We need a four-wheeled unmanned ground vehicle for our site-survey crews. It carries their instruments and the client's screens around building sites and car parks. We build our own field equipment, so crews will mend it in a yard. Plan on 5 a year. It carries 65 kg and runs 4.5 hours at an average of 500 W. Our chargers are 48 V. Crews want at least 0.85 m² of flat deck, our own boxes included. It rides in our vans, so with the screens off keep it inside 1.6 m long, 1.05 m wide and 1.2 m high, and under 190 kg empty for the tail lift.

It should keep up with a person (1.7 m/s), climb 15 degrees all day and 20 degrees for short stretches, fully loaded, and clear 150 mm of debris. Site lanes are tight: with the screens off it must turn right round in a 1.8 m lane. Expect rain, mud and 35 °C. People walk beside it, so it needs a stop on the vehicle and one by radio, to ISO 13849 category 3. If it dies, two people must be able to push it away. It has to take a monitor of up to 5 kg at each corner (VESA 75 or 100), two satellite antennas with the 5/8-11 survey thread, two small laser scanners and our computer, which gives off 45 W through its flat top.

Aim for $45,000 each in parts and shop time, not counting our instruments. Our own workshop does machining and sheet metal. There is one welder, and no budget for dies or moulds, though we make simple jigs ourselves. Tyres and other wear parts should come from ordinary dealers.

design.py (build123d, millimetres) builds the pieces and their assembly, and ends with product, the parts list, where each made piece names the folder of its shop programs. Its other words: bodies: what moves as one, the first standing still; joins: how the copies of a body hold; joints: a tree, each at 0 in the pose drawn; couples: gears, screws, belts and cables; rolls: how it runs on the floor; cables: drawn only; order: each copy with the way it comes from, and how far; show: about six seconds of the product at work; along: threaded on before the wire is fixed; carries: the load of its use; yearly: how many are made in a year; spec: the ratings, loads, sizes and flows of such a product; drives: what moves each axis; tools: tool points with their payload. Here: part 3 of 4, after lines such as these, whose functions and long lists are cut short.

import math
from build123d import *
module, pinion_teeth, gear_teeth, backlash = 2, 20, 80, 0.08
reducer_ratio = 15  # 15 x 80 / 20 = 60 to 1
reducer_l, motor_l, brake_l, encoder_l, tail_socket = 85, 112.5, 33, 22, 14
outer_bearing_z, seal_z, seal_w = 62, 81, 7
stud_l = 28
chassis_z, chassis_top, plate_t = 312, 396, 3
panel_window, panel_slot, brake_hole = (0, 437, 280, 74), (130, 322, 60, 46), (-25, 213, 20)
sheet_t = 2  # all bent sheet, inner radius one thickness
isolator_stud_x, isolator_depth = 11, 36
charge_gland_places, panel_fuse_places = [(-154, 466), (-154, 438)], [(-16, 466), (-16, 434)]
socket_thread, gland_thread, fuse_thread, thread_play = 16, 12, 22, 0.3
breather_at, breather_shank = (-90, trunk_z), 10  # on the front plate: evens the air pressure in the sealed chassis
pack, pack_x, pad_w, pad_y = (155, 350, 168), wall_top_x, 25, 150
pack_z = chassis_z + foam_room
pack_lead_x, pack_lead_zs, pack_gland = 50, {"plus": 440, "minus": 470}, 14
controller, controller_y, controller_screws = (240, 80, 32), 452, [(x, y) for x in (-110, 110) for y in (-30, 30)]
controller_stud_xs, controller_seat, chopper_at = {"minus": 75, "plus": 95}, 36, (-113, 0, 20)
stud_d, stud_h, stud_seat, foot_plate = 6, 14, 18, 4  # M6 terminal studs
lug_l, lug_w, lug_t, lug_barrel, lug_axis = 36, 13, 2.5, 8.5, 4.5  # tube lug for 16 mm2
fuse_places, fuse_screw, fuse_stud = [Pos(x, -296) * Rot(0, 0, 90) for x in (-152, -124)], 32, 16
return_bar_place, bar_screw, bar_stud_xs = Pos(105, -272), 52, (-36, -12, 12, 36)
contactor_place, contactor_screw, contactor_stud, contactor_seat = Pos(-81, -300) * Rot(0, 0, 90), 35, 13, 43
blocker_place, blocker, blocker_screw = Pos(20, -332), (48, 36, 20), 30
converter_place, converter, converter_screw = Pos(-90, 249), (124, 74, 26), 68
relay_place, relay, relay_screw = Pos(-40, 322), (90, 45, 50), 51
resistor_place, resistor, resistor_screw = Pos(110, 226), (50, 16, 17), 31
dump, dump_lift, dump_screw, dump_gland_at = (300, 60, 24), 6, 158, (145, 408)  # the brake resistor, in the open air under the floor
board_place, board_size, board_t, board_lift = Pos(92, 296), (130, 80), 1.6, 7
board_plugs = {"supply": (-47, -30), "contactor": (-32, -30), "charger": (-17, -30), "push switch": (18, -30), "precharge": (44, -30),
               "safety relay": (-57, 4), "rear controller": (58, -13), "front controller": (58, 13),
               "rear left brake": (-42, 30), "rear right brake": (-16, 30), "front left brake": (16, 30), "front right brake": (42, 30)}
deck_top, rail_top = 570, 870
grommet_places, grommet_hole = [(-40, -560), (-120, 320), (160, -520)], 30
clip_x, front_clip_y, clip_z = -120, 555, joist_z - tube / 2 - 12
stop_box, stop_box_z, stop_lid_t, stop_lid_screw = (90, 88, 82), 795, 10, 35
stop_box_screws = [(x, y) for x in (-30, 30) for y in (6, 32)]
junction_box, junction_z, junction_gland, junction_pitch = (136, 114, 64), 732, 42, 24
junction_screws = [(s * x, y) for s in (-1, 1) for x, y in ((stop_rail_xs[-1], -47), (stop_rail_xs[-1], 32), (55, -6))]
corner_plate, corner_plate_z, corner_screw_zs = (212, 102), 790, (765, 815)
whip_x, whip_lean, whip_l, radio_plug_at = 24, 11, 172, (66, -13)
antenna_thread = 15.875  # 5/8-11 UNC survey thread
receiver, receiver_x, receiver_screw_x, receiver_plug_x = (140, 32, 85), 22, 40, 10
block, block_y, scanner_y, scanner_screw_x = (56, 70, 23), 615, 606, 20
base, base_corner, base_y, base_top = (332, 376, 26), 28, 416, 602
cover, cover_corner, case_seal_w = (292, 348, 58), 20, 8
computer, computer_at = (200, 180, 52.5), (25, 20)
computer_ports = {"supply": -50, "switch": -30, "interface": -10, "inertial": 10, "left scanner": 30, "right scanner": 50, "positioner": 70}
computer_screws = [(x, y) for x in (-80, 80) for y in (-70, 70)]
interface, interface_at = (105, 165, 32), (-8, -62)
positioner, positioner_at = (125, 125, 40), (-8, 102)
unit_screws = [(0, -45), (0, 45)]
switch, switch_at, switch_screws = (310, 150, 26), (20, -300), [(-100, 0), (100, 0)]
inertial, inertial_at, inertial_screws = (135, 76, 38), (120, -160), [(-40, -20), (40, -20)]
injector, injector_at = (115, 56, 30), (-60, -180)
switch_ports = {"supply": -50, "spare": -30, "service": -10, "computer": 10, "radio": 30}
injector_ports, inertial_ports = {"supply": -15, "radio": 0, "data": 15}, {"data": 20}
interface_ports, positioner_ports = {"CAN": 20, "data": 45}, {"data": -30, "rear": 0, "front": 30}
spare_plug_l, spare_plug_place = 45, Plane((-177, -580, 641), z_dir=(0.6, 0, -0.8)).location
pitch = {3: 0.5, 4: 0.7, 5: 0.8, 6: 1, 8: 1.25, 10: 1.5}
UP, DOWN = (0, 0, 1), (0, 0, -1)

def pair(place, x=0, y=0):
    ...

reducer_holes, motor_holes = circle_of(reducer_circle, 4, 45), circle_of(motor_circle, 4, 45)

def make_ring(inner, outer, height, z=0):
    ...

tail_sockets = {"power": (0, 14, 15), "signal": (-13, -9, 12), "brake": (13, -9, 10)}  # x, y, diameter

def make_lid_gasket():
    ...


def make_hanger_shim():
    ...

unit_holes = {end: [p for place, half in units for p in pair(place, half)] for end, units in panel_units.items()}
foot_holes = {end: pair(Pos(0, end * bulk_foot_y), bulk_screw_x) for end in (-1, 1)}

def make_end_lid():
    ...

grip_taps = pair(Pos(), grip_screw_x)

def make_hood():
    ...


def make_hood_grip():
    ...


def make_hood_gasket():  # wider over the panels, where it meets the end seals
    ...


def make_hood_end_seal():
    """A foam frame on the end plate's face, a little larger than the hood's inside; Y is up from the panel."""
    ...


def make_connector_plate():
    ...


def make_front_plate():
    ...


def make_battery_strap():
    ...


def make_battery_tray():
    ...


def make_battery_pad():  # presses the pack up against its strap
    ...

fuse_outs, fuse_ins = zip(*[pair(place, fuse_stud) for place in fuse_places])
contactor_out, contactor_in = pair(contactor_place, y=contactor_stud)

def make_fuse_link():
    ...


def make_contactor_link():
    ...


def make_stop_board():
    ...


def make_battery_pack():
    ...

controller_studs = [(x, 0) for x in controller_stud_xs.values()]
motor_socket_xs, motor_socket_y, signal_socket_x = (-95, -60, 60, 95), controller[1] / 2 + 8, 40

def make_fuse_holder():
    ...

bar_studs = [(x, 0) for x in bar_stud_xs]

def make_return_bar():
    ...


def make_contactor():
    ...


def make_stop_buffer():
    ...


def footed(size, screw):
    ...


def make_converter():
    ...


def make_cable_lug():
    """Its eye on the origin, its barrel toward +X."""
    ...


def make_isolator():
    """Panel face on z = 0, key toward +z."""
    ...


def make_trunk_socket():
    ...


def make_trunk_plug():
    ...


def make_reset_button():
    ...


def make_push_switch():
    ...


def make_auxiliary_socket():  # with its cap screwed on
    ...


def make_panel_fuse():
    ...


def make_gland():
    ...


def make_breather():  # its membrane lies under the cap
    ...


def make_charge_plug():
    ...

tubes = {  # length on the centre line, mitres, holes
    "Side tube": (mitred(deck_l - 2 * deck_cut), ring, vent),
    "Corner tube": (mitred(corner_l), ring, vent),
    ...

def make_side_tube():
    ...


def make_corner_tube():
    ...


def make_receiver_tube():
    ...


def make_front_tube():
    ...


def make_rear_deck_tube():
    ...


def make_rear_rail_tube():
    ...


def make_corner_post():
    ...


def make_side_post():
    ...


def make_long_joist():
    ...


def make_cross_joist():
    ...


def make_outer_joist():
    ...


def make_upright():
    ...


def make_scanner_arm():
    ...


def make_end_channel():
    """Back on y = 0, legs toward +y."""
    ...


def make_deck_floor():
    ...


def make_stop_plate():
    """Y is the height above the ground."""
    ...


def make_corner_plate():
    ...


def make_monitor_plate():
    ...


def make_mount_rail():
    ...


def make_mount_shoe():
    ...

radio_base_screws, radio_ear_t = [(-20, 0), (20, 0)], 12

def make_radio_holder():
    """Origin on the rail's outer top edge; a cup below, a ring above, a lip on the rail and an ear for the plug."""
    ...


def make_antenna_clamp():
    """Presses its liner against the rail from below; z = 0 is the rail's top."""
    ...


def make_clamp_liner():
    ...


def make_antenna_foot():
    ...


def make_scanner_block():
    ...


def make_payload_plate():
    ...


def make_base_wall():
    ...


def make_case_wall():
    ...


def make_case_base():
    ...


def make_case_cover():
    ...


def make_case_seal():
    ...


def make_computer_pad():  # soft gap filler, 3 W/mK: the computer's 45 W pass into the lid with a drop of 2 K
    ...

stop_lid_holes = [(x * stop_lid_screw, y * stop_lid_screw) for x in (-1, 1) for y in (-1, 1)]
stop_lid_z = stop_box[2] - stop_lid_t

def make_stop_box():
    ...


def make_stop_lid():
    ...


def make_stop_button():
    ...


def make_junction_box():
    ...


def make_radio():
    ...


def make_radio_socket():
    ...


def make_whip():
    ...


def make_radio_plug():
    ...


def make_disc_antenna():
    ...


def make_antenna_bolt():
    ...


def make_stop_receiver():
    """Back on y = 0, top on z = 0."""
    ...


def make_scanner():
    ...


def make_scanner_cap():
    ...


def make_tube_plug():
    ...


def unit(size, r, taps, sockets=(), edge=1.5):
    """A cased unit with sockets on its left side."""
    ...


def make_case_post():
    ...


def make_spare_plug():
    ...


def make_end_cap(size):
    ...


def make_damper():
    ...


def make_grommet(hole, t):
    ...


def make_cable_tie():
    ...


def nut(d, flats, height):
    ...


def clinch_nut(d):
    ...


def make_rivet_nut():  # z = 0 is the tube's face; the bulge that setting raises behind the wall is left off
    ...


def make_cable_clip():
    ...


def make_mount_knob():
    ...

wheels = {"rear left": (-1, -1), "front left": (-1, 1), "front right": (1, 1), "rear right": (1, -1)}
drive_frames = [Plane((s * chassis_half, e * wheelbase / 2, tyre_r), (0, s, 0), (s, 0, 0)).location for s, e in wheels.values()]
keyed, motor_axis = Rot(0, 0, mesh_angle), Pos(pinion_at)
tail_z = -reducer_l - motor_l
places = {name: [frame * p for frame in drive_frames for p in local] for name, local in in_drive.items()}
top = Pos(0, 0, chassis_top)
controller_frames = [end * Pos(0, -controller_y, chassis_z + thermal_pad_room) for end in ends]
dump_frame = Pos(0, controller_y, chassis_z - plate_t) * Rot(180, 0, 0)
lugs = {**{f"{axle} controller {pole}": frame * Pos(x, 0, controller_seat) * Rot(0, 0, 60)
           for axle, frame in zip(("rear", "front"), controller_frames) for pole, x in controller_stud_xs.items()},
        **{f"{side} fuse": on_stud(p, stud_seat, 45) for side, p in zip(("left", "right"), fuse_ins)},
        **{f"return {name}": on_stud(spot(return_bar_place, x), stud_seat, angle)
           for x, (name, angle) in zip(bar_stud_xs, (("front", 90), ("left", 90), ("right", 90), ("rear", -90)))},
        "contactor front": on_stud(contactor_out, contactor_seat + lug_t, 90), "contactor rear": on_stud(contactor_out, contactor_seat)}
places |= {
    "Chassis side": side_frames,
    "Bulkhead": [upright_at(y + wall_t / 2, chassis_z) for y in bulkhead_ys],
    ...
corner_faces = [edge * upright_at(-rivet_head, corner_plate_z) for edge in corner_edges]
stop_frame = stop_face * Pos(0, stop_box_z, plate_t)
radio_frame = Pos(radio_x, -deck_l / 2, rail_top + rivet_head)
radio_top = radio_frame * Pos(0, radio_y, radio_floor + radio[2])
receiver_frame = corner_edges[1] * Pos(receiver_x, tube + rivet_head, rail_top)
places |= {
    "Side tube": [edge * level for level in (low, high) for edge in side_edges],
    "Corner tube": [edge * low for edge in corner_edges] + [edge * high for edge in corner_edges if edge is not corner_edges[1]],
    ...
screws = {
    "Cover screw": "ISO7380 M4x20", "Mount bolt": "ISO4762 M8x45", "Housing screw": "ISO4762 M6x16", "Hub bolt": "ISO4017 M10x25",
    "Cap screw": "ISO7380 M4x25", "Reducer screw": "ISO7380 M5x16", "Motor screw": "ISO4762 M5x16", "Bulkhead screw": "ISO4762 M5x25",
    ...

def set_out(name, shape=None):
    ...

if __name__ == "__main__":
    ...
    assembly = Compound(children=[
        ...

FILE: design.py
        *set_out("Pack fuse", make_fuse_holder()),  # Pack fuse
        *set_out("Converter fuse", make_panel_fuse()),  # Converter fuse
        *set_out("Charge fuse", make_panel_fuse()),  # Charge fuse
        *set_out("Fuse nut", make_ring(fuse_thread, 28, 5)),  # Fuse nut
        *set_out("Charge blocker", footed(blocker, blocker_screw)),  # Charge blocker
        *set_out("Return bar", make_return_bar()),  # Return bar
        *set_out("Contactor", make_contactor()),  # Contactor
        *set_out("Fuse link", make_fuse_link()),  # Fuse link
        *set_out("Contactor link", make_contactor_link()),  # Contactor link
        *set_out("Cable lug", make_cable_lug()),  # Cable lug
        *set_out("Terminal nut", nut(stud_d, 10, 5.2)),  # Terminal nut
        *set_out("Precharge resistor", footed(resistor, resistor_screw)),  # Precharge resistor
        *set_out("Safety relay", footed(relay, relay_screw)),  # Safety relay
        *set_out("Converter", make_converter()),  # Converter
        *set_out("Board post", make_ring(3, 4.2, plate_t + board_lift)),  # Board post
        *set_out("Stop board", make_stop_board()),  # Stop board
        *set_out("Stop buffer", make_stop_buffer()),  # Stop buffer
        *set_out("Board screw"),  # Board screw
        *set_out("Connector plate", make_connector_plate()),  # Connector plate
        *set_out("Front plate", make_front_plate()),  # Front plate
        *set_out("Isolator", make_isolator()),  # Isolator
        *set_out("Isolator screw"),  # Isolator screw
        *set_out("Isolator nut", clinch_nut(4)),  # Isolator nut
        *set_out("Trunk socket", make_trunk_socket()),  # Trunk socket
        *set_out("Trunk plug", make_trunk_plug()),  # Trunk plug
        *set_out("Data socket", make_trunk_socket()),  # Data socket
        *set_out("Data plug", make_trunk_plug()),  # Data plug
        *set_out("Stop socket", make_trunk_socket()),  # Stop socket
        *set_out("Stop plug", make_trunk_plug()),  # Stop plug
        *set_out("Receiver socket", make_trunk_socket()),  # Receiver socket
        *set_out("Receiver plug", make_trunk_plug()),  # Receiver plug
        *set_out("Reset button", make_reset_button()),  # Reset button
        *set_out("Push switch", make_push_switch()),  # Push switch
        *set_out("Auxiliary socket", make_auxiliary_socket()),  # Auxiliary socket
        *set_out("Charge gland", make_gland()),  # Charge gland
        *set_out("Socket nut", nut(socket_thread, 24, 8)),  # Socket nut
        *set_out("End lid", make_end_lid()),  # End lid
        *set_out("Lid gasket", make_lid_gasket()),  # Lid gasket
        *set_out("Lid screw"),  # Lid screw
        *set_out("Lid wall screw"),  # Lid wall screw
        *set_out("Charge plug", make_charge_plug()),  # Charge plug
        *set_out("Charge screw"),  # Charge screw
        *set_out("Blanking screw"),  # Blanking screw
        *set_out("Battery tray", make_battery_tray()),  # Battery tray
        *set_out("Battery pad", make_battery_pad()),  # Battery pad
        *set_out("Battery pack", make_battery_pack()),  # Battery pack
        *set_out("Battery strap", make_battery_strap()),  # Battery strap
        *set_out("Strap screw"),  # Strap screw
        *set_out("Hood gasket", make_hood_gasket()),  # Hood gasket
        *set_out("Hood end seal", make_hood_end_seal()),  # Hood end seal
        *set_out("Hood", make_hood()),  # Hood
        *set_out("Hood screw"),  # Hood screw
        *set_out("Hood grip", make_hood_grip()),  # Hood grip
        *set_out("Grip screw"),  # Grip screw
        *set_out("Side tube", make_side_tube()),  # Side tube
        *set_out("Corner tube", make_corner_tube()),  # Corner tube
        *set_out("Receiver tube", make_receiver_tube()),  # Receiver tube
        *set_out("Front tube", make_front_tube()),  # Front tube
        *set_out("Rear deck tube", make_rear_deck_tube()),  # Rear deck tube
        *set_out("Rear rail tube", make_rear_rail_tube()),  # Rear rail tube
        *set_out("Corner post", make_corner_post()),  # Corner post
        *set_out("Side post", make_side_post()),  # Side post
        *set_out("Long joist", make_long_joist()),  # Long joist
        *set_out("Cross joist", make_cross_joist()),  # Cross joist
        *set_out("Outer joist", make_outer_joist()),  # Outer joist
        *set_out("Upright", make_upright()),  # Upright
        *set_out("End channel", make_end_channel()),  # End channel
        *set_out("Hanger shim", make_hanger_shim()),  # Hanger shim
        *set_out("Rivet nut", make_rivet_nut()),  # Rivet nut
        *set_out("Cable clip", make_cable_clip()),  # Cable clip
        *set_out("Hanger screw"),  # Hanger screw
        *set_out("Deck floor", make_deck_floor()),  # Deck floor
        *set_out("Scanner arm", make_scanner_arm()),  # Scanner arm
        *set_out("Tube plug", make_tube_plug()),  # Tube plug
        *set_out("Scanner block", make_scanner_block()),  # Scanner block
        *set_out("Block screw"),  # Block screw
        *set_out("Scanner", make_scanner()),  # Scanner
        *set_out("Scanner cap", make_scanner_cap()),  # Scanner cap
        *set_out("Scanner screw"),  # Scanner screw
        *set_out("Stop plate", make_stop_plate()),  # Stop plate
        *set_out("Plate screw"),  # Plate screw
        *set_out("Stop box", make_stop_box()),  # Stop box
        *set_out("Stop lid", make_stop_lid()),  # Stop lid
        *set_out("Stop button", make_stop_button()),  # Stop button
        *set_out("Stop lid screw"),  # Stop lid screw
        *set_out("Stop box screw"),  # Stop box screw
        *set_out("Junction box", make_junction_box()),  # Junction box
        *set_out("Junction screw"),  # Junction screw
        *set_out("Corner plate", make_corner_plate()),  # Corner plate
        *set_out("Corner screw"),  # Corner screw
        *set_out("Mount rail", make_mount_rail()),  # Mount rail
        *set_out("Rail screw"),  # Rail screw
        *set_out("Mount shoe", make_mount_shoe()),  # Mount shoe
        *set_out("Monitor plate", make_monitor_plate()),  # Monitor plate
        *set_out("Mount screw"),  # Mount screw
        *set_out("Mount knob", make_mount_knob()),  # Mount knob
        *set_out("Radio holder", make_radio_holder()),  # Radio holder
        *set_out("Holder screw"),  # Holder screw
        *set_out("Radio", make_radio()),  # Radio
        *set_out("Radio socket", make_radio_socket()),  # Radio socket
        *set_out("Whip", make_whip()),  # Whip
        *set_out("Radio plug", make_radio_plug()),  # Radio plug
        *set_out("Plug nut", nut(12, 18, 6)),  # Plug nut
        *set_out("Radio screw"),  # Radio screw
        *set_out("Antenna clamp", make_antenna_clamp()),  # Antenna clamp
        *set_out("Antenna foot", make_antenna_foot()),  # Antenna foot
        *set_out("Clamp liner", make_clamp_liner()),  # Clamp liner
        *set_out("Clamp insert", make_ring(4, 5, 6, -6)),  # Clamp insert
        *set_out("Clamp screw"),  # Clamp screw
        *set_out("Antenna bolt", make_antenna_bolt()),  # Antenna bolt
        *set_out("Disc antenna", make_disc_antenna()),  # Disc antenna
        *set_out("Stop receiver", make_stop_receiver()),  # Stop receiver
        *set_out("Receiver screw"),  # Receiver screw
        *set_out("Network switch", unit(switch, 4, switch_screws, switch_ports.values())),  # Network switch
        *set_out("Inertial unit", unit(inertial, 8, inertial_screws, inertial_ports.values(), 5)),  # Inertial unit
        *set_out("Radio supply", unit(injector, 4, inertial_screws, injector_ports.values())),  # Radio supply
        *set_out("Deck screw"),  # Deck screw
        *set_out("Payload plate", make_payload_plate()),  # Payload plate
        *set_out("Payload screw"),  # Payload screw
        *set_out("Damper", make_damper()),  # Damper
        *set_out("Damper screw"),  # Damper screw
        *set_out("Case base", make_case_base()),  # Case base
        *set_out("Case cover", make_case_cover()),  # Case cover
        *set_out("Base wall", make_base_wall()),  # Base wall
        *set_out("Case wall", make_case_wall()),  # Case wall
        *set_out("Case seal", make_case_seal()),  # Case seal
        *set_out("Case post", make_case_post()),  # Case post
        *set_out("Case screw"),  # Case screw
        *set_out("Computer", unit(computer, 4, computer_screws, computer_ports.values())),  # Computer
        *set_out("Computer pad", make_computer_pad()),  # Computer pad
        *set_out("Computer screw"),  # Computer screw
        *set_out("Drive interface", unit(interface, 0, unit_screws, interface_ports.values())),  # Drive interface
        *set_out("Interface face", make_end_cap(interface)),  # Interface face
        *set_out("Positioning receiver", unit(positioner, 0, unit_screws, positioner_ports.values())),  # Positioning receiver
        *set_out("Positioning face", make_end_cap(positioner)),  # Positioning face
        *set_out("Lid unit screw"),  # Lid unit screw
        *set_out("Deck grommet", make_grommet(grommet_hole, plate_t)),  # Deck grommet
        *set_out("Case grommet", make_grommet(grommet_hole, sheet_t)),  # Case grommet
        *set_out("Breather", make_breather()),  # Breather
        *set_out("Breather nut", nut(gland_thread, 18, 6)),  # Breather nut
        *set_out("Cable tie", make_cable_tie()),  # Cable tie
        *set_out("Spare plug", make_spare_plug()),  # Spare plug
    ])

# ================================================================ the product
def copies(*names):
    return [f"{name}-{k + 1}" for name in names for k in range(len(places[name]))]


def share(name, k, of):
    """The k-th of so many equal shares of a piece's copies."""
    each = len(places[name]) // of
    return copies(name)[k * each:(k + 1) * each]


def made(material, finish, *names):
    return {name: {"folder": name.lower().replace(" ", "_"), "material": material, "finish": finish} for name in names}


def bought(what, finish, material, grams, threads=None, **more):
    return {"bought": what, "finish": finish, "material": material, "grams": grams, **({"threads": threads} if threads else {}), **more}


def female(points, d, z0, z1):
    return [{"male": False, "d": d, "pitch": pitch[d], "from": [x, y, z0], "to": [x, y, z1]} for x, y in points]


def stud_threads(points, seat, way=1):
    return [{**thread, "male": True} for thread in female(points, stud_d, seat, seat + way * stud_h)]


def on_axis(male, d, lead, z0, z1):
    return [{"male": male, "d": d, "pitch": lead, "from": [0, 0, z0], "to": [0, 0, z1]}]


MOTOR = "brushless motor 48 V 600 W, 1.32 Nm at 4400 rpm, 14.5 A, with Hall and temperature sensors, 2 Nm 12 V spring brake and 1024 pulse encoder"
REDUCER = "two-stage planetary reducer 15:1, 60 frame, 44 Nm, IP67"
WHEEL = "ATV wheel: 21x7-10 knobbly tyre on a steel rim, 4 x 110"
STOP = "emergency stop station IP66, 40 mm latching button, two break contacts 6 A"
RADIO = "mesh radio 12 V 15 W with two whip antennas"
SCANNER = "laser scanner 270 degrees, 12 V 4 W, Ethernet"
CONNECTORS = {"Trunk": "power connector M16 IP67, 2 poles 20 A, coding T", "Data": "CAN connector M16 IP67, 5 poles, coding A",
              "Stop": "stop button connector M16 IP67, 4 poles, coding B", "Receiver": "stop receiver connector M16 IP67, 6 poles, coding C"}
INTERFACE = "drive interface, CAN to Ethernet, with watchdog, IP67, 12 V 3 W"
POSITIONER = "dual-antenna RTK satellite receiver IP67, 12 V 4 W"
pieces = {
    **made("aluminium 6061-T6", "aluminium", *tubes, "End channel", "Chassis side", "Bulkhead", "End wall", "Gear case", "Gear cover",
           "Bearing housing", "Scanner block", "Heat block"),
    **made("aluminium 6061-T6", "polished aluminium", "Hub cap"),
    **made("aluminium 6061-T6", "black anodised aluminium", "Mount shoe", "Mount rail"),
    **made("aluminium 5052-H32", "aluminium", "Deck floor", "Chassis floor", "Floor hatch", "End lid", "Hood", "Battery strap", "Hanger shim",
           "Stop plate", "Corner plate"),
    **made("aluminium 5052-H32", "#c4bebc paint", "Case base", "Base wall", "Case cover", "Case wall"),
    **made("aluminium 5052-H32", "black paint", "Rear panel", "Front panel", "Connector plate", "Front plate", "Monitor plate"),
    **made("alloy steel 42CrMo4", "steel", "Axle"),
    **made("case-hardening steel 16MnCr5", "steel", "Wheel gear", "Pinion"),
    **made("alloy steel 42CrMo4", "zinc steel", "Hub"),
    **made("steel C45", "zinc steel", "Hub washer"),
    **made("steel C45", "steel", "Spacer ring"),
    **made("rubber EPDM", "black rubber", "Window gasket"),
    **made("foam", "dark grey foam", "Battery tray", "Battery pad", "Hood gasket", "Hood end seal", "Lid gasket", "Hatch gasket", "Clamp liner", "Case seal"),
    **made("silicone", "grey rubber", "Thermal pad", "Motor pad", "Computer pad"),
    **made("copper", "tin", "Fuse link", "Contactor link"),
    **made("phenolic laminate", "#e0953c plastic", "Payload plate"),
    **made("PA12", "#1456b8 plastic", "Radio holder"),
    **made("PA12", "#d9d9dc plastic", "Antenna clamp"),
    **made("PA12", "#d9951e plastic", "Antenna foot"),
    **made("FR4", "green", "Stop board"),
    **{name: {"bought": size} for name, size in screws.items()},
    **{name: {"bought": screws[name], "finish": "stainless steel"} for name in ("Plate screw", "Junction screw")},
    **{f"{name} bearing {ring}": {"bought": f"BEARING {size}"} for name, size in (("Cover", 6005), ("Wheel", 6205), ("Pinion", 6805)) for ring in ("inner", "outer")},
    **{name: {"bought": size} for name, size in {
        "Dowel": "ISO2338 6x30", "O-ring": "ORING 60x2", "Cap ring": "ORING 40x1.5", "Wheel nut": "ISO10511 M10x1.25",
        "Panel nut": "CLINCH M4", "Isolator nut": "CLINCH M4", "Resistor nut": "CLINCH M4", "Terminal nut": "ISO4032 M6",
        "Hatch nut": "CLINCH M4", "Lid nut": "CLINCH M5", "Board post": "STANDOFF M3x10", "Socket nut": "ISO4035 M16x1.5",
        "Plug nut": "ISO4035 M12x1", "Charge gland": "GLAND M12", "Resistor gland": "GLAND M12", "Gland nut": "ISO4035 M12x1.5",
        "Breather nut": "ISO4035 M12x1.5", "Clamp insert": "INSERT M4x6"}.items()},
    "Tyre": bought(WHEEL, "#1c1c1e rubber", "rubber NR", 4800),
    "Rim": bought(WHEEL, "#0c0e14 paint", "steel", 3200),
    "Wheel stud": bought("knurled wheel stud M10x1.25x28", "zinc steel", "steel", 23, on_axis(True, 10, 1.25, 9, stud_l)),
    "Key": bought("parallel key DIN 6885 A 8x7x25", "steel", "steel C45", 10),
    "Hub key": bought("parallel key DIN 6885 A 6x6x22", "steel", "steel C45", 6),
    "Lip seal": bought("radial lip seal DIN 3760 40x52x7 NBR", "black rubber", "rubber NBR", 9),
    "Reducer case": bought(REDUCER, "blackened steel", "steel", 800, female(reducer_holes, 5, 0, -11) + female(motor_holes, 5, -reducer_l, 12 - reducer_l)),
    "Reducer output": bought(REDUCER, "steel", "steel", 300),
    "Reducer input": bought(REDUCER, "steel", "steel", 180),
    "Motor stator": bought(MOTOR, "black paint", "aluminium", 1900),
    "Motor rotor": bought(MOTOR, "steel", "steel", 520),
    "Brake": bought(MOTOR, "zinc steel", "steel", 520),
    "Brake disc": bought(MOTOR, "dark grey", "steel", 35),
    "Encoder": bought(MOTOR, "black plastic", "PA6-GF30", 110),
    "Encoder disc": bought(MOTOR, "steel", "stainless steel", 10),
    "Battery pack": bought("LiFePO4 battery pack 48 V 30 Ah with BMS protection and thermistor, 80 A, flying leads", "#27364a plastic", "ABS", 14500),
    "Motor controller": bought("two-channel brushless motor controller 60 V 2 x 50 A with CAN, encoder inputs, separate logic supply, safe torque off and brake chopper",
                               "black paint", "aluminium", 800, female(controller_screws, 4, 0, 8) + stud_threads(controller_studs, controller_seat)),
    "Brake resistor": bought("brake resistor 2.7 ohm 500 W in an aluminium case, IP65, with thermal cut-out", "aluminium", "aluminium", 950),
    "Pack fuse": bought("bolt-down fuse 60 A 80 V in holder", "black plastic", "PA6-GF30", 70, stud_threads(pair(Pos(), -fuse_stud), stud_seat)),
    "Converter fuse": bought("fuse 10 A 80 V, 10 x 38, in a panel holder IP67", "black plastic", "PA6-GF30", 35, on_axis(True, fuse_thread, 1.5, 0, -14)),
    "Charge fuse": bought("fuse 30 A 80 V, 10 x 38, in a panel holder IP67", "black plastic", "PA6-GF30", 35, on_axis(True, fuse_thread, 1.5, 0, -14)),
    "Fuse nut": bought("ring nut M22x1.5", "black plastic", "PA6-GF30", 2, on_axis(False, fuse_thread, 1.5, 0, 5)),
    "Charge blocker": bought("ideal diode module 80 V 30 A, with a relay contact that opens when its input is live", "black paint", "aluminium", 70),
    "Return bar": bought("negative terminal bus bar 150 A, four M6 studs", "black plastic", "PA6-GF30", 130, stud_threads(bar_studs, stud_seat)),
    "Contactor": bought("sealed DC contactor 150 A with mirror contact, coil 12 V 0.4 A", "black plastic", "PA6-GF30", 400,
                        stud_threads(pair(Pos(), y=contactor_stud), contactor_seat)),
    "Cable lug": bought("crimp cable lug 16 mm2 M6", "tin", "copper", 9),
    "Precharge resistor": bought("precharge resistor 100 ohm 50 W", "gold", "aluminium", 35),
    "Safety relay": bought("two-channel safety relay 12 V 3 W with cross-short detection and monitored reset; force-guided contacts 6 A, instant and delayed",
                           "#e6c81e plastic", "PA6", 260),
    "Converter": bought("DC-DC converter 48 V to 12 V 20 A 240 W", "aluminium", "aluminium", 550),
    "Stop buffer": bought("capacitor buffer 13.5 V 10 F, five balanced 50 F cells, for soldering to a board", "black plastic", "PA6-GF30", 80),
    "Isolator": bought("battery isolator switch 48 V 200 A, IP67 with its panel gasket", "#7a5648 plastic", "PA6-GF30", 190,
                       stud_threads(pair(Pos(), isolator_stud_x), -isolator_depth, -1)),
    **{f"{name} socket": bought(f"{what}, socket and plug", "nickel", "brass", 25, on_axis(True, socket_thread, 1.5, 0, -16)) for name, what in CONNECTORS.items()},
    **{f"{name} plug": bought(f"{what}, socket and plug", "nickel", "brass", 45) for name, what in CONNECTORS.items()},
    "Reset button": bought("push button switch 16 mm IP67, one make contact 2 A", "black paint", "brass", 20, on_axis(True, socket_thread, 1.5, 0, -14)),
    "Push switch": bought("key switch 16 mm IP67, three positions, three poles 5 A", "black paint", "brass", 35, on_axis(True, socket_thread, 1.5, 0, -14)),
    "Auxiliary socket": bought("two-pole panel socket M16 IP67, 12 V 5 A, with cap", "black paint", "brass", 30, on_axis(True, socket_thread, 1.5, 0, -14)),
    "Breather": bought("membrane vent plug M12x1.5 IP67 with its O-ring, 4 l/min at 70 mbar", "black plastic", "PA6", 3,
                       on_axis(True, gland_thread, 1.5, 0, -breather_shank)),
    "Hood grip": bought("finger grip 48 long with two M4 inserts", "black plastic", "PA6-GF30", 6, female(grip_taps, 4, 0, 8)),
    "Charge plug": bought("keyed two-pole charging connector 50 A", "#8c766a plastic", "PC", 45),

    "Stop box": bought(STOP, "#7d8587 plastic", "PC", 190, female(stop_box_screws, 4, 0, 8) + female(stop_lid_holes, 4, stop_lid_z, stop_lid_z - 12)),
    "Stop lid": bought(STOP, "#7d8587 plastic", "PC", 60),
    "Stop button": bought(STOP, "#c8202c plastic", "PA6", 80),
    "Junction box": bought("12 V distribution box IP66 with eight blade fuses and terminals", "#7d8a84 plastic", "PC", 520, female(junction_screws, 4, 0, 8)),
    "Radio": bought(RADIO, "#101010 paint", "aluminium", 520, female(radio_base_screws, 4, 0, 8)),
    "Whip": bought(RADIO, "black plastic", "TPU", 30),
    "Radio socket": bought(RADIO, "gold", "brass", 8),
    "Radio plug": bought("panel feed-through connector M12, power and Ethernet", "black paint", "brass", 60, on_axis(True, 12, 1, 0, -22)),
    "Disc antenna": bought("GNSS survey antenna 152 mm, 5/8-11 mount", "white plastic", "ASA", 400, on_axis(False, antenna_thread, 2.309, 0, 20)),
    "Antenna bolt": bought("hexagon bolt 5/8-11 x 7/8 stainless", "stainless steel", "stainless steel", 68, on_axis(True, antenna_thread, 2.309, 0, -22)),
    "Stop receiver": bought("radio emergency stop receiver 12 V 2 W, IP67, two safety contacts", "#1a1a1c plastic", "PC", 380),
    "Scanner": bought(SCANNER, "black plastic", "PC", 110, female(pair(Pos(), scanner_screw_x), 3, 0, 9)),
    "Scanner cap": bought(SCANNER, "#e8641c plastic", "PC", 20),
    "Tube plug": bought("ribbed end plug for 25 x 2 square tube", "black plastic", "LDPE", 5),
    "Mount knob": bought("knurled thumb screw M5x20", "black plastic", "steel", 10, on_axis(True, 5, 0.8, 0, -20)),
    "Network switch": bought("Ethernet switch IP67, 8 ports with M12 sockets, 12 V 10 W", "#3c414c paint", "steel", 1200, female(switch_screws, 4, 0, 8)),
    "Inertial unit": bought("inertial measurement unit IP67, 12 V 2 W", "#f0b40f plastic", "aluminium", 400, female(inertial_screws, 4, 0, 8)),
    "Radio supply": bought("outdoor power injector for the radio, IP67, 12 V 24 W", "#202024 plastic", "ABS", 180, female(inertial_screws, 4, 0, 8)),
    "Computer": bought("conduction-cooled computer 12 V 45 W, for 70 C at its flat top", "black paint", "aluminium", 1900, female(computer_screws, 4, 0, 8)),
    "Case post": bought("hexagon spacer M4 x 55, 8 across flats, tapped at both ends", "aluminium", "aluminium", 8,
                        female([(0, 0)], 4, 0, 10) + female([(0, 0)], 4, cover[2] - plate_t, cover[2] - plate_t - 10)),
    "Spare plug": bought("cable plug M12 with cap, the radio's service port", "black plastic", "TPU", 15),
    "Drive interface": bought(INTERFACE, "#c4bebc paint", "aluminium", 480, female(unit_screws, 4, 0, 8)),
    "Interface face": bought(INTERFACE, "black plastic", "ABS", 12),
    "Positioning receiver": bought(POSITIONER, "#a9a5a5 paint", "aluminium", 520, female(unit_screws, 4, 0, 8)),
    "Positioning face": bought(POSITIONER, "black plastic", "ABS", 16),
    "Damper": bought("vibration damper 25 x 30, M6 both ends", "black plastic", "steel and rubber", 28,
                     female([(0, 0)], 6, 0, 9) + female([(0, 0)], 6, base_top - sheet_t - deck_top, base_top - sheet_t - deck_top - 9)),
    "Deck grommet": bought("rubber grommet for a 30 hole in 3 sheet", "black rubber", "rubber EPDM", 4),
    "Panel grommet": bought("rubber grommet for a 20 hole in 3 sheet", "black rubber", "rubber EPDM", 2),
    "Slot grommet": bought("rubber grommet strip for 3 sheet, 195 long", "black rubber", "rubber EPDM", 2),
    "Case grommet": bought("rubber grommet for a 30 hole in 2 sheet", "black rubber", "rubber EPDM", 4),
    "Rivet nut": bought("knurled blind rivet nut M5, flat head, 7 hole, grip 0.5 to 3", "zinc steel", "steel", 2, female([(0, 0)], 5, -5, -12)),
    "Cable clip": bought("cable tie on an adhesive mount 19 x 19", "black plastic", "PA6", 2),
    "Cable tie": bought("cable tie 5 mm", "black plastic", "PA6", 2, flexible=True),
}

# ---------------------------------------------------------------- bodies, joints and drives
bodies, joints, couples, drives, joins = {"frame": copies("Chassis floor")}, [], [], [], []
for k, (name, (s, e)) in enumerate(wheels.items()):
    own = lambda *names: [c for n in names for c in share(n, k, 4)]
    bodies[f"{name} wheel"] = own("Axle", "Wheel gear", "Hub", "Hub cap", "Spacer ring", "Key", "Hub key", "Wheel stud", "Wheel nut", "Hub washer",
                                  "Hub bolt", "Cap ring", "Cap screw", "Rim", "Tyre", "Cover bearing inner", "Wheel bearing inner")
    bodies[f"{name} pinion"] = own("Pinion", "Reducer output", "Pinion bearing inner")
    bodies[f"{name} rotor"] = own("Motor rotor", "Reducer input", "Brake disc", "Encoder disc")
    for body, frame in (("wheel", Pos(0, 0, outer_bearing_z)), ("pinion", motor_axis), ("rotor", motor_axis * Pos(0, 0, -reducer_l))):
        joints.append({"name": f"{name} {body}", "type": "hinge", "on": "frame", "moves": f"{name} {body}",
                       "at": list((drive_frames[k] * frame).position), "axis": [-1, 0, 0]})
    couples += [{"follows": f"{name} pinion", "drive": f"{name} wheel", "ratio": -gear_teeth / pinion_teeth, "between": own("Pinion", "Wheel gear")},
                {"follows": f"{name} rotor", "drive": f"{name} pinion", "ratio": reducer_ratio, "between": own("Reducer input", "Reducer output"), "unit": True}]
    # 1.32 Nm x 60 x 0.94 = 74 Nm at 14.5 A, 154 Nm at 30 A; 4400 rpm / 60 = 73 rpm, 2 m/s. The brake holds 120 Nm.
    # Friction carries the torque, and the keys only back it: the gear's shrink fit holds 320 Nm (110 MPa, friction 0.1),
    # the hub's taper 310 Nm (end bolt of grade 10.9 at 38 kN, friction 0.12).
    drives.append({"joint": f"{name} wheel", "by": own("Motor stator", "Motor rotor"), "rated": 74, "peak": 150, "speed": 440, "brake": True})
    joins += [[a, b, "press"] for inner, outer in (("Axle", "Cover bearing inner"), ("Axle", "Wheel bearing inner"), ("Axle", "Wheel gear"),
                                                   ("Axle", "Hub"), ("Pinion", "Pinion bearing inner"), ("Wheel bearing outer", "Bearing housing"),
                                                   ("Lip seal", "Bearing housing"), ("Dowel", "Gear case"), ("Wheel stud", "Hub"))
              for a in own(inner) for b in own(outer)]

# The deck is TIG welded in a jig, with 5356 filler; its floor is stitch welded to the joists and, all round its rim, to the frame.
deck_ring = ["Rear deck tube-1", "Corner tube-1", "Side tube-2", "Corner tube-2", "Front tube-1", "Corner tube-3", "Side tube-1", "Corner tube-4"]
rail_ring = ["Rear rail tube-1", "Corner tube-5", "Side tube-4", "Receiver tube-1", "Front tube-2", "Corner tube-6", "Side tube-3", "Corner tube-7"]
posts_on = [[], share("Corner post", 0, 4), share("Side post", 1, 2), share("Corner post", 1, 4), [],
            share("Corner post", 2, 4), share("Side post", 0, 2), share("Corner post", 3, 4)]
welds = [(ring[k - 1], ring[k]) for ring in (deck_ring, rail_ring) for k in range(8)]
welds += [(p, ring[k]) for ring in (deck_ring, rail_ring) for k in range(8) for p in posts_on[k]]
welds += [(joist, other) for joist in copies("Long joist") for other in [deck_ring[0], deck_ring[4], *copies("Cross joist", "Deck floor")]]
welds += [("Deck floor-1", other) for other in copies("Cross joist", "Outer joist") + deck_ring]
for plate, walls in (("Case base-1", copies("Base wall")), ("Case cover-1", copies("Case wall"))):
    welds += [walls, *[(wall, plate) for wall in walls]]
for k in range(2):
    welds += [(joist, f"{other}-{k + 1}") for joist in share("Outer joist", k, 2) for other in ("Long joist", "Side tube")]
    welds += [(upright, f"End channel-{k + 1}") for upright in share("Upright", k, 2)]
    welds += [(upright, f"Long joist-{k + 1}") for upright in copies("Upright")[k::2]]
    welds += [(f"Scanner arm-{k + 1}", other) for other in (f"Side tube-{k + 1}", f"Corner tube-{3 - k}")]
    joins += [[insert, f"Antenna clamp-{k + 1}", "press"] for insert in share("Clamp insert", k, 2)]  # melted in with a hot tip
    joins += [[plug, f"Scanner arm-{k + 1}", "press"] for plug in share("Tube plug", k, 2)]
    side, sheet, plate = f"Chassis side-{k + 1}", ("Rear panel-1", "Front panel-1")[k], ("Connector plate-1", "Front plate-1")[k]
    joins += [[f"{pad}-{k + 1}", on, "glue"] for pad, on in (("Clamp liner", f"Antenna clamp-{k + 1}"), ("Hood gasket", side), ("Hood end seal", plate),
                                                             ("Lid gasket", f"End lid-{k + 1}"), ("Hatch gasket", f"Floor hatch-{k + 1}"))]
    # The chassis' fixed joints are screwed on a bead of polyurethane sealant, which seals and carries no load
    sealed = [("Chassis floor-1", side), (sheet, plate), *[(sheet, other) for other in copies("Chassis side")]]
    sealed += [(wall, other) for wall in [f"End wall-{k + 1}", *share("Bulkhead", k, 2)] for other in [sheet, *copies("Chassis floor", "Chassis side")]]
    joins += [[a, b, "glue"] for a, b in sealed]
    joins += [[f"Panel grommet-{k + 1}", sheet, "snap"], [f"Slot grommet-{k + 1}", sheet, "snap"], [f"Cable tie-{k + 1}", deck_ring[0], "tie"]]
joins += [[pad, on, "glue"] for pad, on in zip(copies("Motor pad", "Computer pad", "Case seal"), copies("Heat block", "Computer", "Case base"))]  # self-adhesive
joins += [[pad, "Chassis floor-1", "glue"] for pad in copies("Battery pad", "Battery tray")]
joins += [["Stop buffer-1", "Stop board-1", "glue"]]  # its pins are soldered as well
joins += [[gland, on, "glue"] for gland, on in zip(copies("Resistor gland", "Charge gland"), ["Chassis floor-1"] + 2 * ["Connector plate-1"])]  # bedded on the same sealant
joins += [[clip, on, "glue"] for clip, on in zip(copies("Cable clip"), copies("Cross joist")[:3] + ["Long joist-2"])]
rivet_tubes = 4 * [deck_ring[0], rail_ring[0]] + [p for p in copies("Corner post") for _ in corner_screw_zs] + 2 * [rail_ring[0]] + 2 * [rail_ring[3]]
joins += [[n, on, "crimp"] for n, on in zip(copies("Rivet nut"), rivet_tubes)]
# A grommet's lip is squeezed through its hole; those of the case are then packed with sealing compound
joins += [[grommet, on, "snap"] for grommet, on in zip(copies("Deck grommet", "Case grommet"), 3 * ["Deck floor-1"] + copies("Case cover", "Case base"))]
rear_nuts = len(unit_holes[-1] + foot_holes[-1])
panel_nuts = {"Rear panel-1": copies("Panel nut")[:rear_nuts] + share("Lid nut", 0, 2),
              "Front panel-1": copies("Panel nut")[rear_nuts:] + share("Lid nut", 1, 2) + copies("Board post"),
              "Connector plate-1": copies("Isolator nut"), "Chassis floor-1": copies("Hatch nut", "Resistor nut")}
joins += [[a, b, "weld"] for a, b in welds] + [[n, sheet, "press"] for sheet, nuts in panel_nuts.items() for n in nuts]


# ---------------------------------------------------------------- order of assembly
def put(what, way=UP, travel=60):
    return {"put": what, "from": list(way), "travel": travel}


def group(name, *steps):
    return {"group": name, "steps": list(steps)}


def aim(frame, x=0, y=0, z=0):
    return list((frame * Pos(x, y, z)).position - frame.position)


# Screws into metal get medium thread locker, which also seals the threads that run through a wall; wheel nuts have nylon inserts.
# Plugs and lugs go in with their sockets and studs here; they come on their cables and are mated last
# The housing is warmed to 80 C to take its bearing. The wheel gear is warmed to 150 C and no more, and its axle is chilled in dry ice.
# The gears are set on the open cover, in plain view, and packed with grease; the case then slides over them on its dowels.
# The axle's end thread draws the wheel bearing on, by a sleeve on its inner ring.
def drive_steps(k):
    name, (s, _) = list(wheels.items())[k]
    own = lambda *names: [c for n in names for c in share(n, k, 4)]
    out, back, radial = (s, 0, 0), (-s, 0, 0), aim(drive_frames[k] * keyed, x=1)
    bearing = lambda which: own(f"{which} bearing inner", f"{which} bearing outer")
    return [
        group(f"{name} housing", put(own("Bearing housing")), put(bearing("Wheel"), back), put(own("O-ring"), back)),
        group(f"{name} axle", put(own("Axle")), put(own("Key"), radial), put(own("Wheel gear"), back), put(own("Spacer ring"), back), put(bearing("Cover"), back)),
        group(f"{name} pinion", put(own("Pinion")), put(bearing("Pinion"), out)),
        group(f"{name} case", put(own("Gear case")), put(own("Dowel"), back)),
        group(f"{name} hub", put(own("Hub")), put(own("Wheel stud"), back)),
        group(f"{name} drive", put(own("Gear cover")), put(own("Reducer case", "Reducer output", "Reducer input"), back), put(own("Reducer screw"), out),
              put([f"@{name} axle"], out), put([f"@{name} pinion"], out), put([f"@{name} case"], out, 130), put(own("Cover screw"), back),
              put([f"@{name} housing"], out, 90), put(own("Housing screw"), out),
              {"put": own("Hub key"), "path": [[4.2 * v for v in radial], [40 * v for v in out]]},
              put(own("Lip seal"), out), put([f"@{name} hub"], out), put(own("Hub washer"), out), put(own("Hub bolt"), out),
              put(own("Motor stator", "Motor rotor", "Brake", "Brake disc", "Encoder", "Encoder disc"), back), put(own("Motor screw"), back, 200)),
        put(own("Window gasket"), out), put([f"@{name} drive"], out, 290), put(own("Mount bolt"), out, 80)]


def wheel_steps(k):
    out = (list(wheels.values())[k][0], 0, 0)
    return [put([c for n in names for c in share(n, k, 4)], out, 160) for names in (("Rim", "Tyre"), ("Wheel nut",), ("Cap ring",), ("Hub cap",), ("Cap screw",))]


def corner_steps(k):
    out, back = aim(corner_faces[k], z=1), aim(corner_faces[k], z=-1)
    own = lambda name: share(name, k, 4)
    return [group(f"corner {k + 1}", put(own("Corner plate")), put(own("Mount rail"), out), put(own("Rail screw"), back)),
            group(f"monitor mount {k + 1}", put(own("Mount shoe")), put(own("Monitor plate"), out), put(own("Mount screw"), out)),
            put(rivet_nuts[8 + 4 * k:12 + 4 * k], out), put([f"@corner {k + 1}"], out), put(own("Corner screw"), out),
            put([f"@monitor mount {k + 1}"], travel=140), put(own("Mount knob"))]


REAR, FRONT, LEFT, RIGHT = (0, -1, 0), (0, 1, 0), (-1, 0, 0), (1, 0, 0)
singly = lambda names, way=UP: [put([c], way) for c in names]
rear_units, rivet_nuts = len(unit_holes[-1]), copies("Rivet nut")
lug_copies, terminal_nuts, socket_nuts = copies("Cable lug"), copies("Terminal nut"), copies("Socket nut")
order = [
    put(copies("Chassis floor")), put(copies("Hatch nut", "Resistor nut")), put(copies("Resistor gland"), DOWN), put(copies("Gland nut")[:1]),
    put(copies("Chassis side")), put(copies("Bulkhead"), travel=100), put(copies("End wall"), travel=100),
    put(share("Bulkhead screw", 0, 2), LEFT), put(share("Bulkhead screw", 1, 2), RIGHT), put(copies("Floor screw"), DOWN),
    *[step for k in range(4) for step in drive_steps(k)],
    put(copies("Thermal pad"), travel=100), put(copies("Motor controller"), travel=100), put(copies("Controller screw"), DOWN),
    put(lug_copies[:4]), put(terminal_nuts[:4]), put(copies("Brake resistor"), DOWN), put(copies("Resistor screw"), DOWN),
    group("connector plate", put(copies("Connector plate")), put(copies("Isolator nut"), FRONT), put(copies("Isolator"), REAR), put(copies("Isolator screw"), REAR),
          *[put(copies(f"{name} socket", f"{name} plug"), REAR) for name in ("Trunk", "Data", "Stop")],
          put(copies("Reset button", "Charge gland", "Converter fuse", "Charge fuse"), REAR),
          put(socket_nuts[:4] + copies("Gland nut")[1:] + copies("Fuse nut"), FRONT), put(["Hood end seal-1"], REAR),
          put(copies("Fuse link", "Contactor link"), FRONT), put(terminal_nuts[-2:], FRONT)),
    group("front plate", put(copies("Front plate")), put(copies("Receiver socket", "Receiver plug"), FRONT), put(copies("Push switch", "Auxiliary socket"), FRONT),
          put(["Breather-1"], FRONT), put(socket_nuts[4:] + ["Breather nut-1"], REAR), put(["Hood end seal-2"], FRONT)),
    group("rear panel", put(copies("Rear panel")), put(panel_nuts["Rear panel-1"], DOWN), put(["Panel grommet-1", "Slot grommet-1"]),
          put(copies("Pack fuse", "Return bar", "Contactor", "Charge blocker")), put(copies("Unit screw")[:rear_units]),
          put(["@connector plate"], travel=100), put(share("Foot screw", 0, 2), travel=120),
          put(lug_copies[-1:]), put(lug_copies[4:-1]), put(terminal_nuts[4:-2])),
    group("front panel", put(copies("Front panel")), put(panel_nuts["Front panel-1"], DOWN), put(["Panel grommet-2", "Slot grommet-2"]),
          put(copies("Converter", "Safety relay", "Precharge resistor")), put(copies("Unit screw")[rear_units:]), put(copies("Stop board")), put(copies("Stop buffer")), put(copies("Board screw")),
          put(["@front plate"], travel=100), put(share("Foot screw", 1, 2), travel=120)),
    put(copies("Battery tray"), travel=100), put(copies("Battery pad"), travel=100), put(["@rear panel"]), put(["@front panel"]), put(copies("Panel screw")),
    put(copies("Battery pack"), travel=200), put(copies("Battery strap"), travel=110), put(copies("Strap screw"), travel=110),
    *[group(f"lid {k + 1}", put(share("End lid", k, 2)), put(share("Lid gasket", k, 2), DOWN)) for k in range(2)],
    *[group(f"hatch {k + 1}", put(share("Floor hatch", k, 2)), put(share("Hatch gasket", k, 2) + share("Heat block", k, 2)),
            put(share("Heat screw", k, 2), DOWN), put(share("Motor pad", k, 2))) for k in range(2)],
    put(["@hatch 1"], DOWN), put(["@hatch 2"], DOWN), put(copies("Hatch screw"), DOWN),
    *[{"put": [f"@lid {k}"], "path": [[0, 0, 10], [0, end * 130, 0]]} for k, end in ((1, -1), (2, 1))],
    put(copies("Lid screw", "Lid wall screw"), travel=120), put(copies("Charge plug")), put(copies("Charge screw", "Blanking screw")),
    group("hood", put(copies("Hood")), put(["Hood grip-1"], RIGHT), put(share("Grip screw", 0, 2), LEFT), put(["Hood grip-2"], LEFT), put(share("Grip screw", 1, 2), RIGHT)),
    put(copies("Hood gasket")), put(["@hood"], travel=110), put(copies("Hood screw")),
    group("deck weldment", put(copies("Long joist")[:1]), put(copies("Cross joist")), put(copies("Long joist")[1:]), put(copies("Outer joist")), put(copies("Deck floor")),
          *singly(deck_ring), put(copies("Upright"), DOWN), put(copies("End channel"), DOWN, 100), put(copies("Scanner arm"), DOWN),
          put(copies("Corner post", "Side post")), *singly(rail_ring)),
    group("stop panel", put(copies("Stop plate")), put(copies("Stop box", "Stop lid", "Stop button"), REAR), put(copies("Stop lid screw"), REAR),
          put(copies("Stop box screw"), FRONT), put(copies("Junction box"), FRONT), put(copies("Junction screw"), REAR)),
    group("case base", put(copies("Case base")), *singly(copies("Base wall"), DOWN), put(["Breather-2"], DOWN), put(["Breather nut-2"]),
          put(copies("Case grommet", "Case seal", "Case post", "Computer")),
          put(copies("Computer screw") + share("Case screw", 0, 2), DOWN), put(copies("Computer pad")), put(copies("Damper"), DOWN), put(share("Damper screw", 1, 2))),
    group("case cover", put(copies("Case cover")), *singly(copies("Case wall"), DOWN), put(copies("Deck grommet")[-1:]), put(copies("Drive interface", "Interface face")),
          put(copies("Positioning receiver", "Positioning face")), put(copies("Lid unit screw"), DOWN)),
    *[group(f"antenna clamp {k + 1}", put(share("Antenna clamp", k, 2)), put(share("Clamp insert", k, 2)), put(share("Clamp liner", k, 2))) for k in range(2)],
    *[group(f"antenna foot {k + 1}", put(share("Antenna foot", k, 2)), put(share("Antenna bolt", k, 2), DOWN)) for k in range(2)],
    group("deck", put(["@deck weldment"]), put(copies("Tube plug")[::2], REAR, 30), put(copies("Tube plug")[1::2], FRONT, 30),
          put(copies("Deck grommet")[:-1]),
          put(copies("Network switch", "Inertial unit", "Radio supply", "Payload plate")), put(copies("Deck screw", "Payload screw"), DOWN),
          put(["@case base"]), put(share("Damper screw", 0, 2), DOWN), put(["@case cover"]), put(share("Case screw", 1, 2)),
          put(copies("Cable clip"), DOWN), put(rivet_nuts[:8], REAR), put(rivet_nuts[-4:-2]), put(rivet_nuts[-2:], aim(receiver_frame, y=1)),
          put(["@stop panel"], REAR, 100), put(copies("Plate screw"), REAR), *[step for k in range(4) for step in corner_steps(k)],
          put(copies("Stop receiver"), aim(receiver_frame, y=1)), put(copies("Receiver screw"), aim(receiver_frame, y=1)),
          put(copies("Scanner block")), put(copies("Block screw"), DOWN), put(copies("Scanner", "Scanner cap")), put(copies("Scanner screw"), DOWN),
          put(copies("Radio holder")), put(copies("Holder screw")), put(copies("Radio", "Whip", "Radio socket"), travel=120), put(copies("Radio screw"), DOWN),
          put(copies("Radio plug")), put(copies("Plug nut"), DOWN),
          *[step for k in (1, 2) for step in (put([f"@antenna clamp {k}"], DOWN, 40), put([f"@antenna foot {k}"]))],
          put(copies("Clamp screw")), put(copies("Disc antenna")), {"put": copies("Cable tie"), "in_place": "tied"}, put(copies("Spare plug"))),
    put(["@deck"], travel=250), put(copies("Hanger shim"), travel=80), put(share("Hanger screw", 0, 2), REAR), put(share("Hanger screw", 1, 2), FRONT),
    *[step for k in range(4) for step in wheel_steps(k)],
]

# ---------------------------------------------------------------- cables
# 48 V rail: two 30 Ah packs, each through its 60 A fuse, then by copper links the isolator and the 150 A contactor, and by 16 mm2 leads
#   both controllers; 58 A rated, 120 A peak. The return bar closes it.
# Precharge: while SAFE is on, the board's relay feeds the bus through 100 ohm (0.4 s into 4 mF; the controllers' logic runs on 12 V).
#   The contactor closes after 2.2 s, and only if both controllers report bus voltage, the buffer is full and no charger is on. A stop opens relay and contactor.
# Braking: what the packs refuse goes, from 57 V, through the front controller's chopper into the brake resistor (1.2 kW peak, 500 W for
#   good). The controllers hold the speed to 1 m/s on slopes over 10 degrees, where 20 degrees return 460 W.
# Charging, to 55.2 V: plug, blocker, 30 A fuse, fuse link (4 mm2). The blocker keeps the plug dead, and the contactor open while charging;
#   its gate drive and relay coil run on the charger, and have their minus on the return bar.
# 12 V rail, 20 A: the converter, fed after the isolator through a 10 A fuse, supplies the stop board (5 A fuse; from it safety relay and
#   controllers' logic) and, by the power trunk, the junction box; from there computer, switch, radio and injector. Scanners, inertial unit,
#   positioning receiver and drive interface take power and data from the computer in one cable each.
# Motors: the rear controller drives both rear motors and the front one both front motors (3 x 2.5 mm2, 14.5 A, 30 A peak); each motor's
#   encoder, Hall and temperature sensors reach the same controller by a signal cable. CAN links both to the drive interface.
# Stop circuit (ISO 13849 category 3, stop category 1): two channels of the safety relay, watched for shorts, each run through a contact of the
#   red button, of the radio receiver and of the push switch. A stop takes RUN away at once, and the controllers ramp down at 1.5 m/s2;
#   1.5 s later the relay drops STO (safe torque off) and SAFE, which feeds the contactor coil (0.4 A) and the four brakes (0.6 A each).
#   On slopes over 10 degrees every ramp is 0.7 m/s2, which keeps the uphill wheels down under a load that lies off the middle.
#   Nothing starts again until the reset button is pressed and let go, with the contactor's mirror contact shut.
# Brakes: each controller releases its two by a signal to the board; without it, or without power, their springs close them. To push the
#   vehicle, the key of the push switch frees all four with the drives locked out, from the 12 V rail or from a battery on the auxiliary socket.
# Buffer: 10 F on the stop board, charged from the 12 V rail at 2 A. If the rail fails, it feeds safety relay, controllers' logic, contactor and
#   brakes, and the board takes RUN away, so that the controllers ramp down. If the 48 V collapses, they close the brakes at once.
def lead(d, colour, *corners):
    """A cable along straight runs, bent at each corner as widely as its neighbours allow, up to six diameters."""
    p = [Vector(c) for c in corners]
    ways = [(b - a).normalized() for a, b in zip(p, p[1:])]
    need = [0, *(math.tan(math.radians(a.get_angle(b)) / 2) for a, b in zip(ways, ways[1:])), 0]
    room = [0.97 * (p[k + 1] - p[k]).length / (need[k] + need[k + 1] or 1) for k in range(len(ways))]
    through = [(p[0], ways[0])]
    for k in range(1, len(ways)):
        back = need[k] * min(6 * d, room[k - 1], room[k])
        through += [(p[k] - ways[k - 1] * back, ways[k - 1]), (p[k] + ways[k] * back, ways[k])] if back > 0.1 else []
    return {"d": d, "finish": f"{colour} rubber", "through": [["frame", list(at), list(way)] for at, way in through + [(p[-1], ways[-1])]]}


def port(frame, x=0, y=0, z=0, way=UP):
    """Where a cable leaves a unit, and which way."""
    return (frame * Pos(x, y, z)).position, Vector(aim(frame, *way))


def row(unit, frame, names, step, x=0, y=0, z=0, way=UP):
    """Terminals side by side, across the way that they face."""
    shifts = [step * (k - (len(names) - 1) / 2) for k in range(len(names))]
    return {f"{unit} {name}": port(frame, x + s * (not way[0]), y + s * bool(way[0]), z, way) for name, s in zip(names, shifts)}


def leave(name, run):
    at, way = ports[name]
    return at, at + way * run


def enter(name, run):
    return leave(name, run)[::-1]


def duct(x, z):  # between the packs, rear to front
    return (x, -200, z), (x, 200, z)


def front(*points):  # the front axle is the rear one turned round
    return [(-x, -y, z) for x, y, z in points]


def grommet(k, dx, dy, *heights):
    x, y = grommet_places[k]
    return [(x + dx, y + dy, z) for z in heights]


def clipped(dx, dz, start=-475):  # under the joists, through the row of clips
    return (clip_x + dx, start, clip_z + dz), (clip_x + dx, 250, clip_z + dz)


tail_end, stud_top = tail_z - brake_l - encoder_l - tail_socket, stud_seat + stud_h
side_of = lambda name, size, y: port(places[name][0], -size[0] / 2 - 10, y, size[2] / 2, LEFT)
ports = {
    **{f"{side} motor {name}": port(drive_frames[k] * motor_axis, x, y, tail_end, DOWN) for side, k in (("left", 0), ("right", 3)) for name, (x, y, _) in tail_sockets.items()},
    **{name: port(controller_frames[0], x, motor_socket_y, 12, FRONT) for name, x in zip(("right power", "right signal", "left signal", "left power"), motor_socket_xs)},
    **{k: v for axle, frame in zip(("rear", "front"), controller_frames)
       for k, v in row(axle, frame, ("control", "CAN link", "CAN"), 9, signal_socket_x, 6, controller[2] + 5, FRONT).items()},
    "chopper": port(controller_frames[1], *chopper_at, LEFT), "front bus": port(controller_frames[1], controller_stud_xs["plus"], 0, controller_seat + stud_h),
    "brake resistor": port(dump_frame, 80, dump[1] / 2, dump_lift + dump[2] / 2, FRONT),
    **{name: port(frame, lug_l - lug_w / 2, 0, lug_axis, RIGHT) for name, frame in lugs.items()},
    **{f"{side} pack {pole}": port(frame, pack_lead_x, -pack[1] / 2 - pack_gland, z - pack_z, REAR)
       for side, frame in zip(("left", "right"), places["Battery pack"]) for pole, z in pack_lead_zs.items()},
    "fuse link": port(top, *fuse_outs[1], stud_top), "contactor link": port(top, *contactor_in, contactor_seat + stud_h),
    **row("return", top * return_bar_place, ("converter", "blocker", "charge"), bar_stud_xs[1] - bar_stud_xs[0], bar_stud_xs[1], z=stud_top),
    **row("contactor", top * contactor_place, ("mirror", "coil"), 9, y=-30, z=20, way=REAR),
    **row("converter fuse", places["Converter fuse"][0], ("in", "out"), 8, z=-38, way=DOWN), **row("charge fuse", places["Charge fuse"][0], ("out", "in"), 8, z=-38, way=DOWN),
    **row("blocker", top * blocker_place, ("out", "contact", "in"), 14, y=blocker[1] / 2, z=12, way=FRONT),
    "blocker minus": port(top * blocker_place, blocker[0] / 2, 10, 12, RIGHT),
    **row("charge plug", places["Charge plug"][0], ("plus", "minus"), 16, y=24, z=8, way=FRONT),
    **row("reset", places["Reset button"][0], ("mirror", "relay"), 6, z=-30, way=DOWN),
    **row("push switch", places["Push switch"][0], ("board", "relay", "socket"), 4.5, z=-30, way=DOWN), "auxiliary": port(places["Auxiliary socket"][0], z=-16, way=DOWN),
    **{f"{name.lower()} socket": port(places[f"{name} socket"][0], z=-16, way=DOWN) for name in CONNECTORS},
    **{f"{name.lower()} plug": port(places[f"{name} plug"][0], z=38) for name in CONNECTORS},
    **row("converter", top * converter_place, ("trunk", "minus", "plus", "precharge", "board"), 13, converter[0] / 2, z=18, way=RIGHT),
    **row("relay", top * relay_place, ("push", "reset", "stop", "receiver", "board"), 18, z=relay[2]),
    "resistor in": port(top * resistor_place, resistor[0] / 2, z=13, way=RIGHT), "resistor out": port(top * resistor_place, -resistor[0] / 2, z=13, way=LEFT),
    **{f"board {name}": port(places["Stop board"][0], *p, board_t) for name, p in board_plugs.items()},
    **row("precharge", places["Stop board"][0], ("in", "out"), 8, *board_plugs["precharge"], board_t),
    **row("junction", places["Junction box"][0], ("switch", "injector", "computer", "trunk", "radio"), junction_pitch, y=-junction_box[1] / 2 - 12, z=junction_gland, way=REAR),
    **{f"computer {name}": side_of("Computer", computer, y) for name, y in computer_ports.items()},
    **{f"{unit} {name}": side_of(piece, size, y) for unit, piece, size, sockets in (
        ("switch", "Network switch", switch, switch_ports), ("injector", "Radio supply", injector, injector_ports), ("inertial", "Inertial unit", inertial, inertial_ports),
        ("interface", "Drive interface", interface, interface_ports), ("positioner", "Positioning receiver", positioner, positioner_ports)) for name, y in sockets.items()},
    **{f"{side} scanner": port(frame, y=-25, z=10, way=REAR) for side, frame in zip(("left", "right"), places["Scanner"])},
    **{f"{end} antenna": port(frame, -58, 0, 11, LEFT) for end, frame in zip(("rear", "front"), places["Disc antenna"])},
    "stop box": port(stop_frame, 0, -stop_box[1] / 2 - 10, 42, REAR), "stop receiver": port(receiver_frame, receiver_plug_x, receiver[1] / 2, -receiver[2] - 92, DOWN),
    "radio plug": port(radio_frame, *radio_plug_at, -34, DOWN), "radio plug top": port(radio_frame, *radio_plug_at, 50), "radio": port(radio_top, z=16),
    "spare plug": port(spare_plug_place, way=DOWN),
}
main_lead = 7.5  # 16 mm2
motor_leads = [
    (8, "orange", [*leave("left motor power", 21), (97, -365, 333), *enter("left power", 4)]),
    (5, "grey", [*leave("left motor signal", 20), (84, -350, 328), (66, -375, 325), *enter("left signal", 16)]),
    (8, "orange", [*leave("right motor power", 40), (-105, -262, 317), (-100, -360, 317), *enter("right power", 25)]),
    (5, "grey", [*leave("right motor signal", 20), (-89, -280, 316), (-89, -358, 316), *enter("right signal", 22)]),
]
outer_brake = [*leave("left motor brake", 45), (134, -336, 428)]
inner_brake = [*leave("right motor brake", 23), (-76, -217, 333), (brake_hole[0], -brake_hole[1], 345), (brake_hole[0], -brake_hole[1], 419)]
cables = [
    *[lead(d, colour, *route) for d, colour, rear in motor_leads for route in (rear, front(*rear))],
    lead(4, "white", *outer_brake, (90, -290, 478), *duct(9, 478), (40, 302, 477), *enter("board rear left brake", 60)),
    lead(4, "white", *inner_brake, (-22, -225, 462), *duct(-9, 478), (50, 290, 470), *enter("board rear right brake", 60)),
    lead(4, "white", *front(*outer_brake), (-104, 292, 480), (60, 290, 482), *enter("board front right brake", 65)),
    lead(4, "white", *front(*inner_brake), (50, 244, 448), *enter("board front left brake", 48)),
    # packs, fuses, contactor, controllers, brake resistor
    lead(main_lead, "red", *leave("left pack plus", 25), (-85, -214, 425), *enter("left fuse", 40)),
    lead(main_lead, "red", *leave("right pack plus", 23), (82, -213, 400), (-55, -232, 407), *enter("right fuse", 21)),
    lead(main_lead, "black", *leave("left pack minus", 63), (38, -206, 432), (77, -157, 501), *enter("return left", 33)),
    lead(main_lead, "black", *leave("right pack minus", 24), *enter("return right", 24)),
    lead(main_lead, "red", *leave("contactor rear", 88), (126, -310, 462), (134, -339, 386), *enter("rear controller plus", 40)),
    lead(main_lead, "black", *leave("return rear", 26), (148, -332, 365), (112, -385, 345), *enter("rear controller minus", 30)),
    lead(main_lead, "red", *leave("contactor front", 21), (3, -242, 439), *duct(-9, 446), (-11, 270, 457), (-140, 292, 459), (-135, 335, 377),
         *enter("front controller plus", 56)),
    lead(main_lead, "black", *leave("return front", 32), (14, -228, 425), *duct(9, 430), (5, 230, 442), (-110, 292, 444), (-155, 315, 380), (-168, 327, 353),
         (-127, 353, 341), *enter("front controller minus", 26)),
    lead(6, "black", *leave("brake resistor", 24), (96, 405, 250), (*dump_gland_at, 261), (*dump_gland_at, 374), (160, 457, 385), *enter("chopper", 44)),
    # precharge
    lead(2.5, "red", *leave("converter precharge", 20), (40, 250, 440), *enter("precharge in", 35)),
    lead(2.5, "red", *leave("precharge out", 30), (158, 240, 430), *enter("resistor in", 18)),
    lead(2.5, "red", *leave("resistor out", 20), (20, 290, 425), (-110, 296, 425), (-115, 308, 385), (-100, 390, 366), *enter("front bus", 14)),
    # charging: each lead has a gland of its own, and sags before it
    lead(5, "red", *leave("charge plug plus", 19), (-71, -423, 415), (-131, -456, 446), (charge_gland_places[0][0], -443, charge_gland_places[0][1]),
         (charge_gland_places[0][0], -332, charge_gland_places[0][1]), (-60, -276, 479), (33, -264, 460), *enter("blocker in", 18)),
    lead(5, "white", *leave("charge plug minus", 30), (-60, -412, 408), (-120, -450, 412), (charge_gland_places[1][0], -430, charge_gland_places[1][1]),
         (charge_gland_places[1][0], -300, charge_gland_places[1][1]), (-90, -255, 465), *enter("return charge", 45)),
    lead(5, "red", *leave("blocker out", 20), *enter("charge fuse in", 48)),
    lead(5, "red", *leave("charge fuse out", 18), (-45, -322, 470), *enter("fuse link", 45)),
    lead(3, "black", *leave("blocker minus", 30), (93, -295, 440), *enter("return blocker", 18)),
    lead(3, "grey", *leave("blocker contact", 1), *duct(0, 414), (49, 233, 442), *enter("board charger", 25)),
    # 12 V rail
    lead(3.5, "red", *leave("contactor link", 15), (-50, -305, 467), *enter("converter fuse in", 20)),
    lead(3.5, "red", *leave("converter fuse out", 60), *duct(-9, 458), (2, 245, 450), *enter("converter plus", 25)),
    lead(3.5, "black", *leave("return converter", 20), (20, -250, 440), *duct(0, 438), (0, 232, 432), *enter("converter minus", 22)),
    lead(5, "black", *leave("converter board", 25), (15, 270, 445), *enter("board supply", 40)),
    lead(6, "black", *leave("converter trunk", 22), *duct(-8, 420)[::-1], (-4, -259, 429), *enter("trunk socket", 40)),
    # stop circuit and controllers' signals
    lead(5, "black", *leave("board safety relay", 60), *enter("relay board", 20)),
    lead(5, "white", *leave("stop socket", 29), *duct(9, 464), (-9, 260, 466), *enter("relay stop", 24)),
    lead(5, "white", *leave("receiver socket", 18), (20, 350, 468), *enter("relay receiver", 22)),
    lead(4, "white", *leave("reset relay", 135), *duct(0, 470), (-25, 251, 469), *enter("relay reset", 22)),
    lead(3, "white", *leave("reset mirror", 20), (58, -300, 432), *enter("contactor mirror", 30)),
    lead(4, "black", *leave("contactor coil", 18), (0, -257, 421), *duct(9, 414), (18, 242, 420), *enter("board contactor", 30)),
    lead(3, "white", *leave("push switch relay", 8), (-96, 317, 482), *enter("relay push", 11)),
    lead(4, "black", *leave("push switch board", 45), (20, 295, 462), *enter("board push switch", 50)),
    lead(3.5, "black", *leave("push switch socket", 14), *enter("auxiliary", 28)),
    lead(5, "grey", *leave("board rear controller", 50), (30, 230, 455), *duct(9, 455)[::-1], (108, -300, 458), (110, -310, 368), (45, -385, 364),
         *enter("rear control", 30)),
    lead(5, "grey", *leave("board front controller", 52), (20, 285, 455), (-108, 300, 458), (-110, 310, 368), (-45, 385, 364), *enter("front control", 30)),
    lead(4, "yellow", *leave("data socket", 25), (118, -335, 455), (118, -330, 372), (62, -385, 364), *enter("rear CAN", 30)),
    lead(4, "yellow", *leave("rear CAN link", 30), (54, -385, 364), (118, -318, 370), (120, -305, 482), *duct(0, 483), (-120, 305, 482), (-118, 318, 370),
         (-54, 385, 364), *enter("front CAN link", 30)),
    # trunks to the deck, red button and radio receiver: one cable to each plug
    lead(7, "black", *leave("trunk plug", 25), *grommet(0, -2, -7, 506, 559), *enter("junction trunk", 10)),
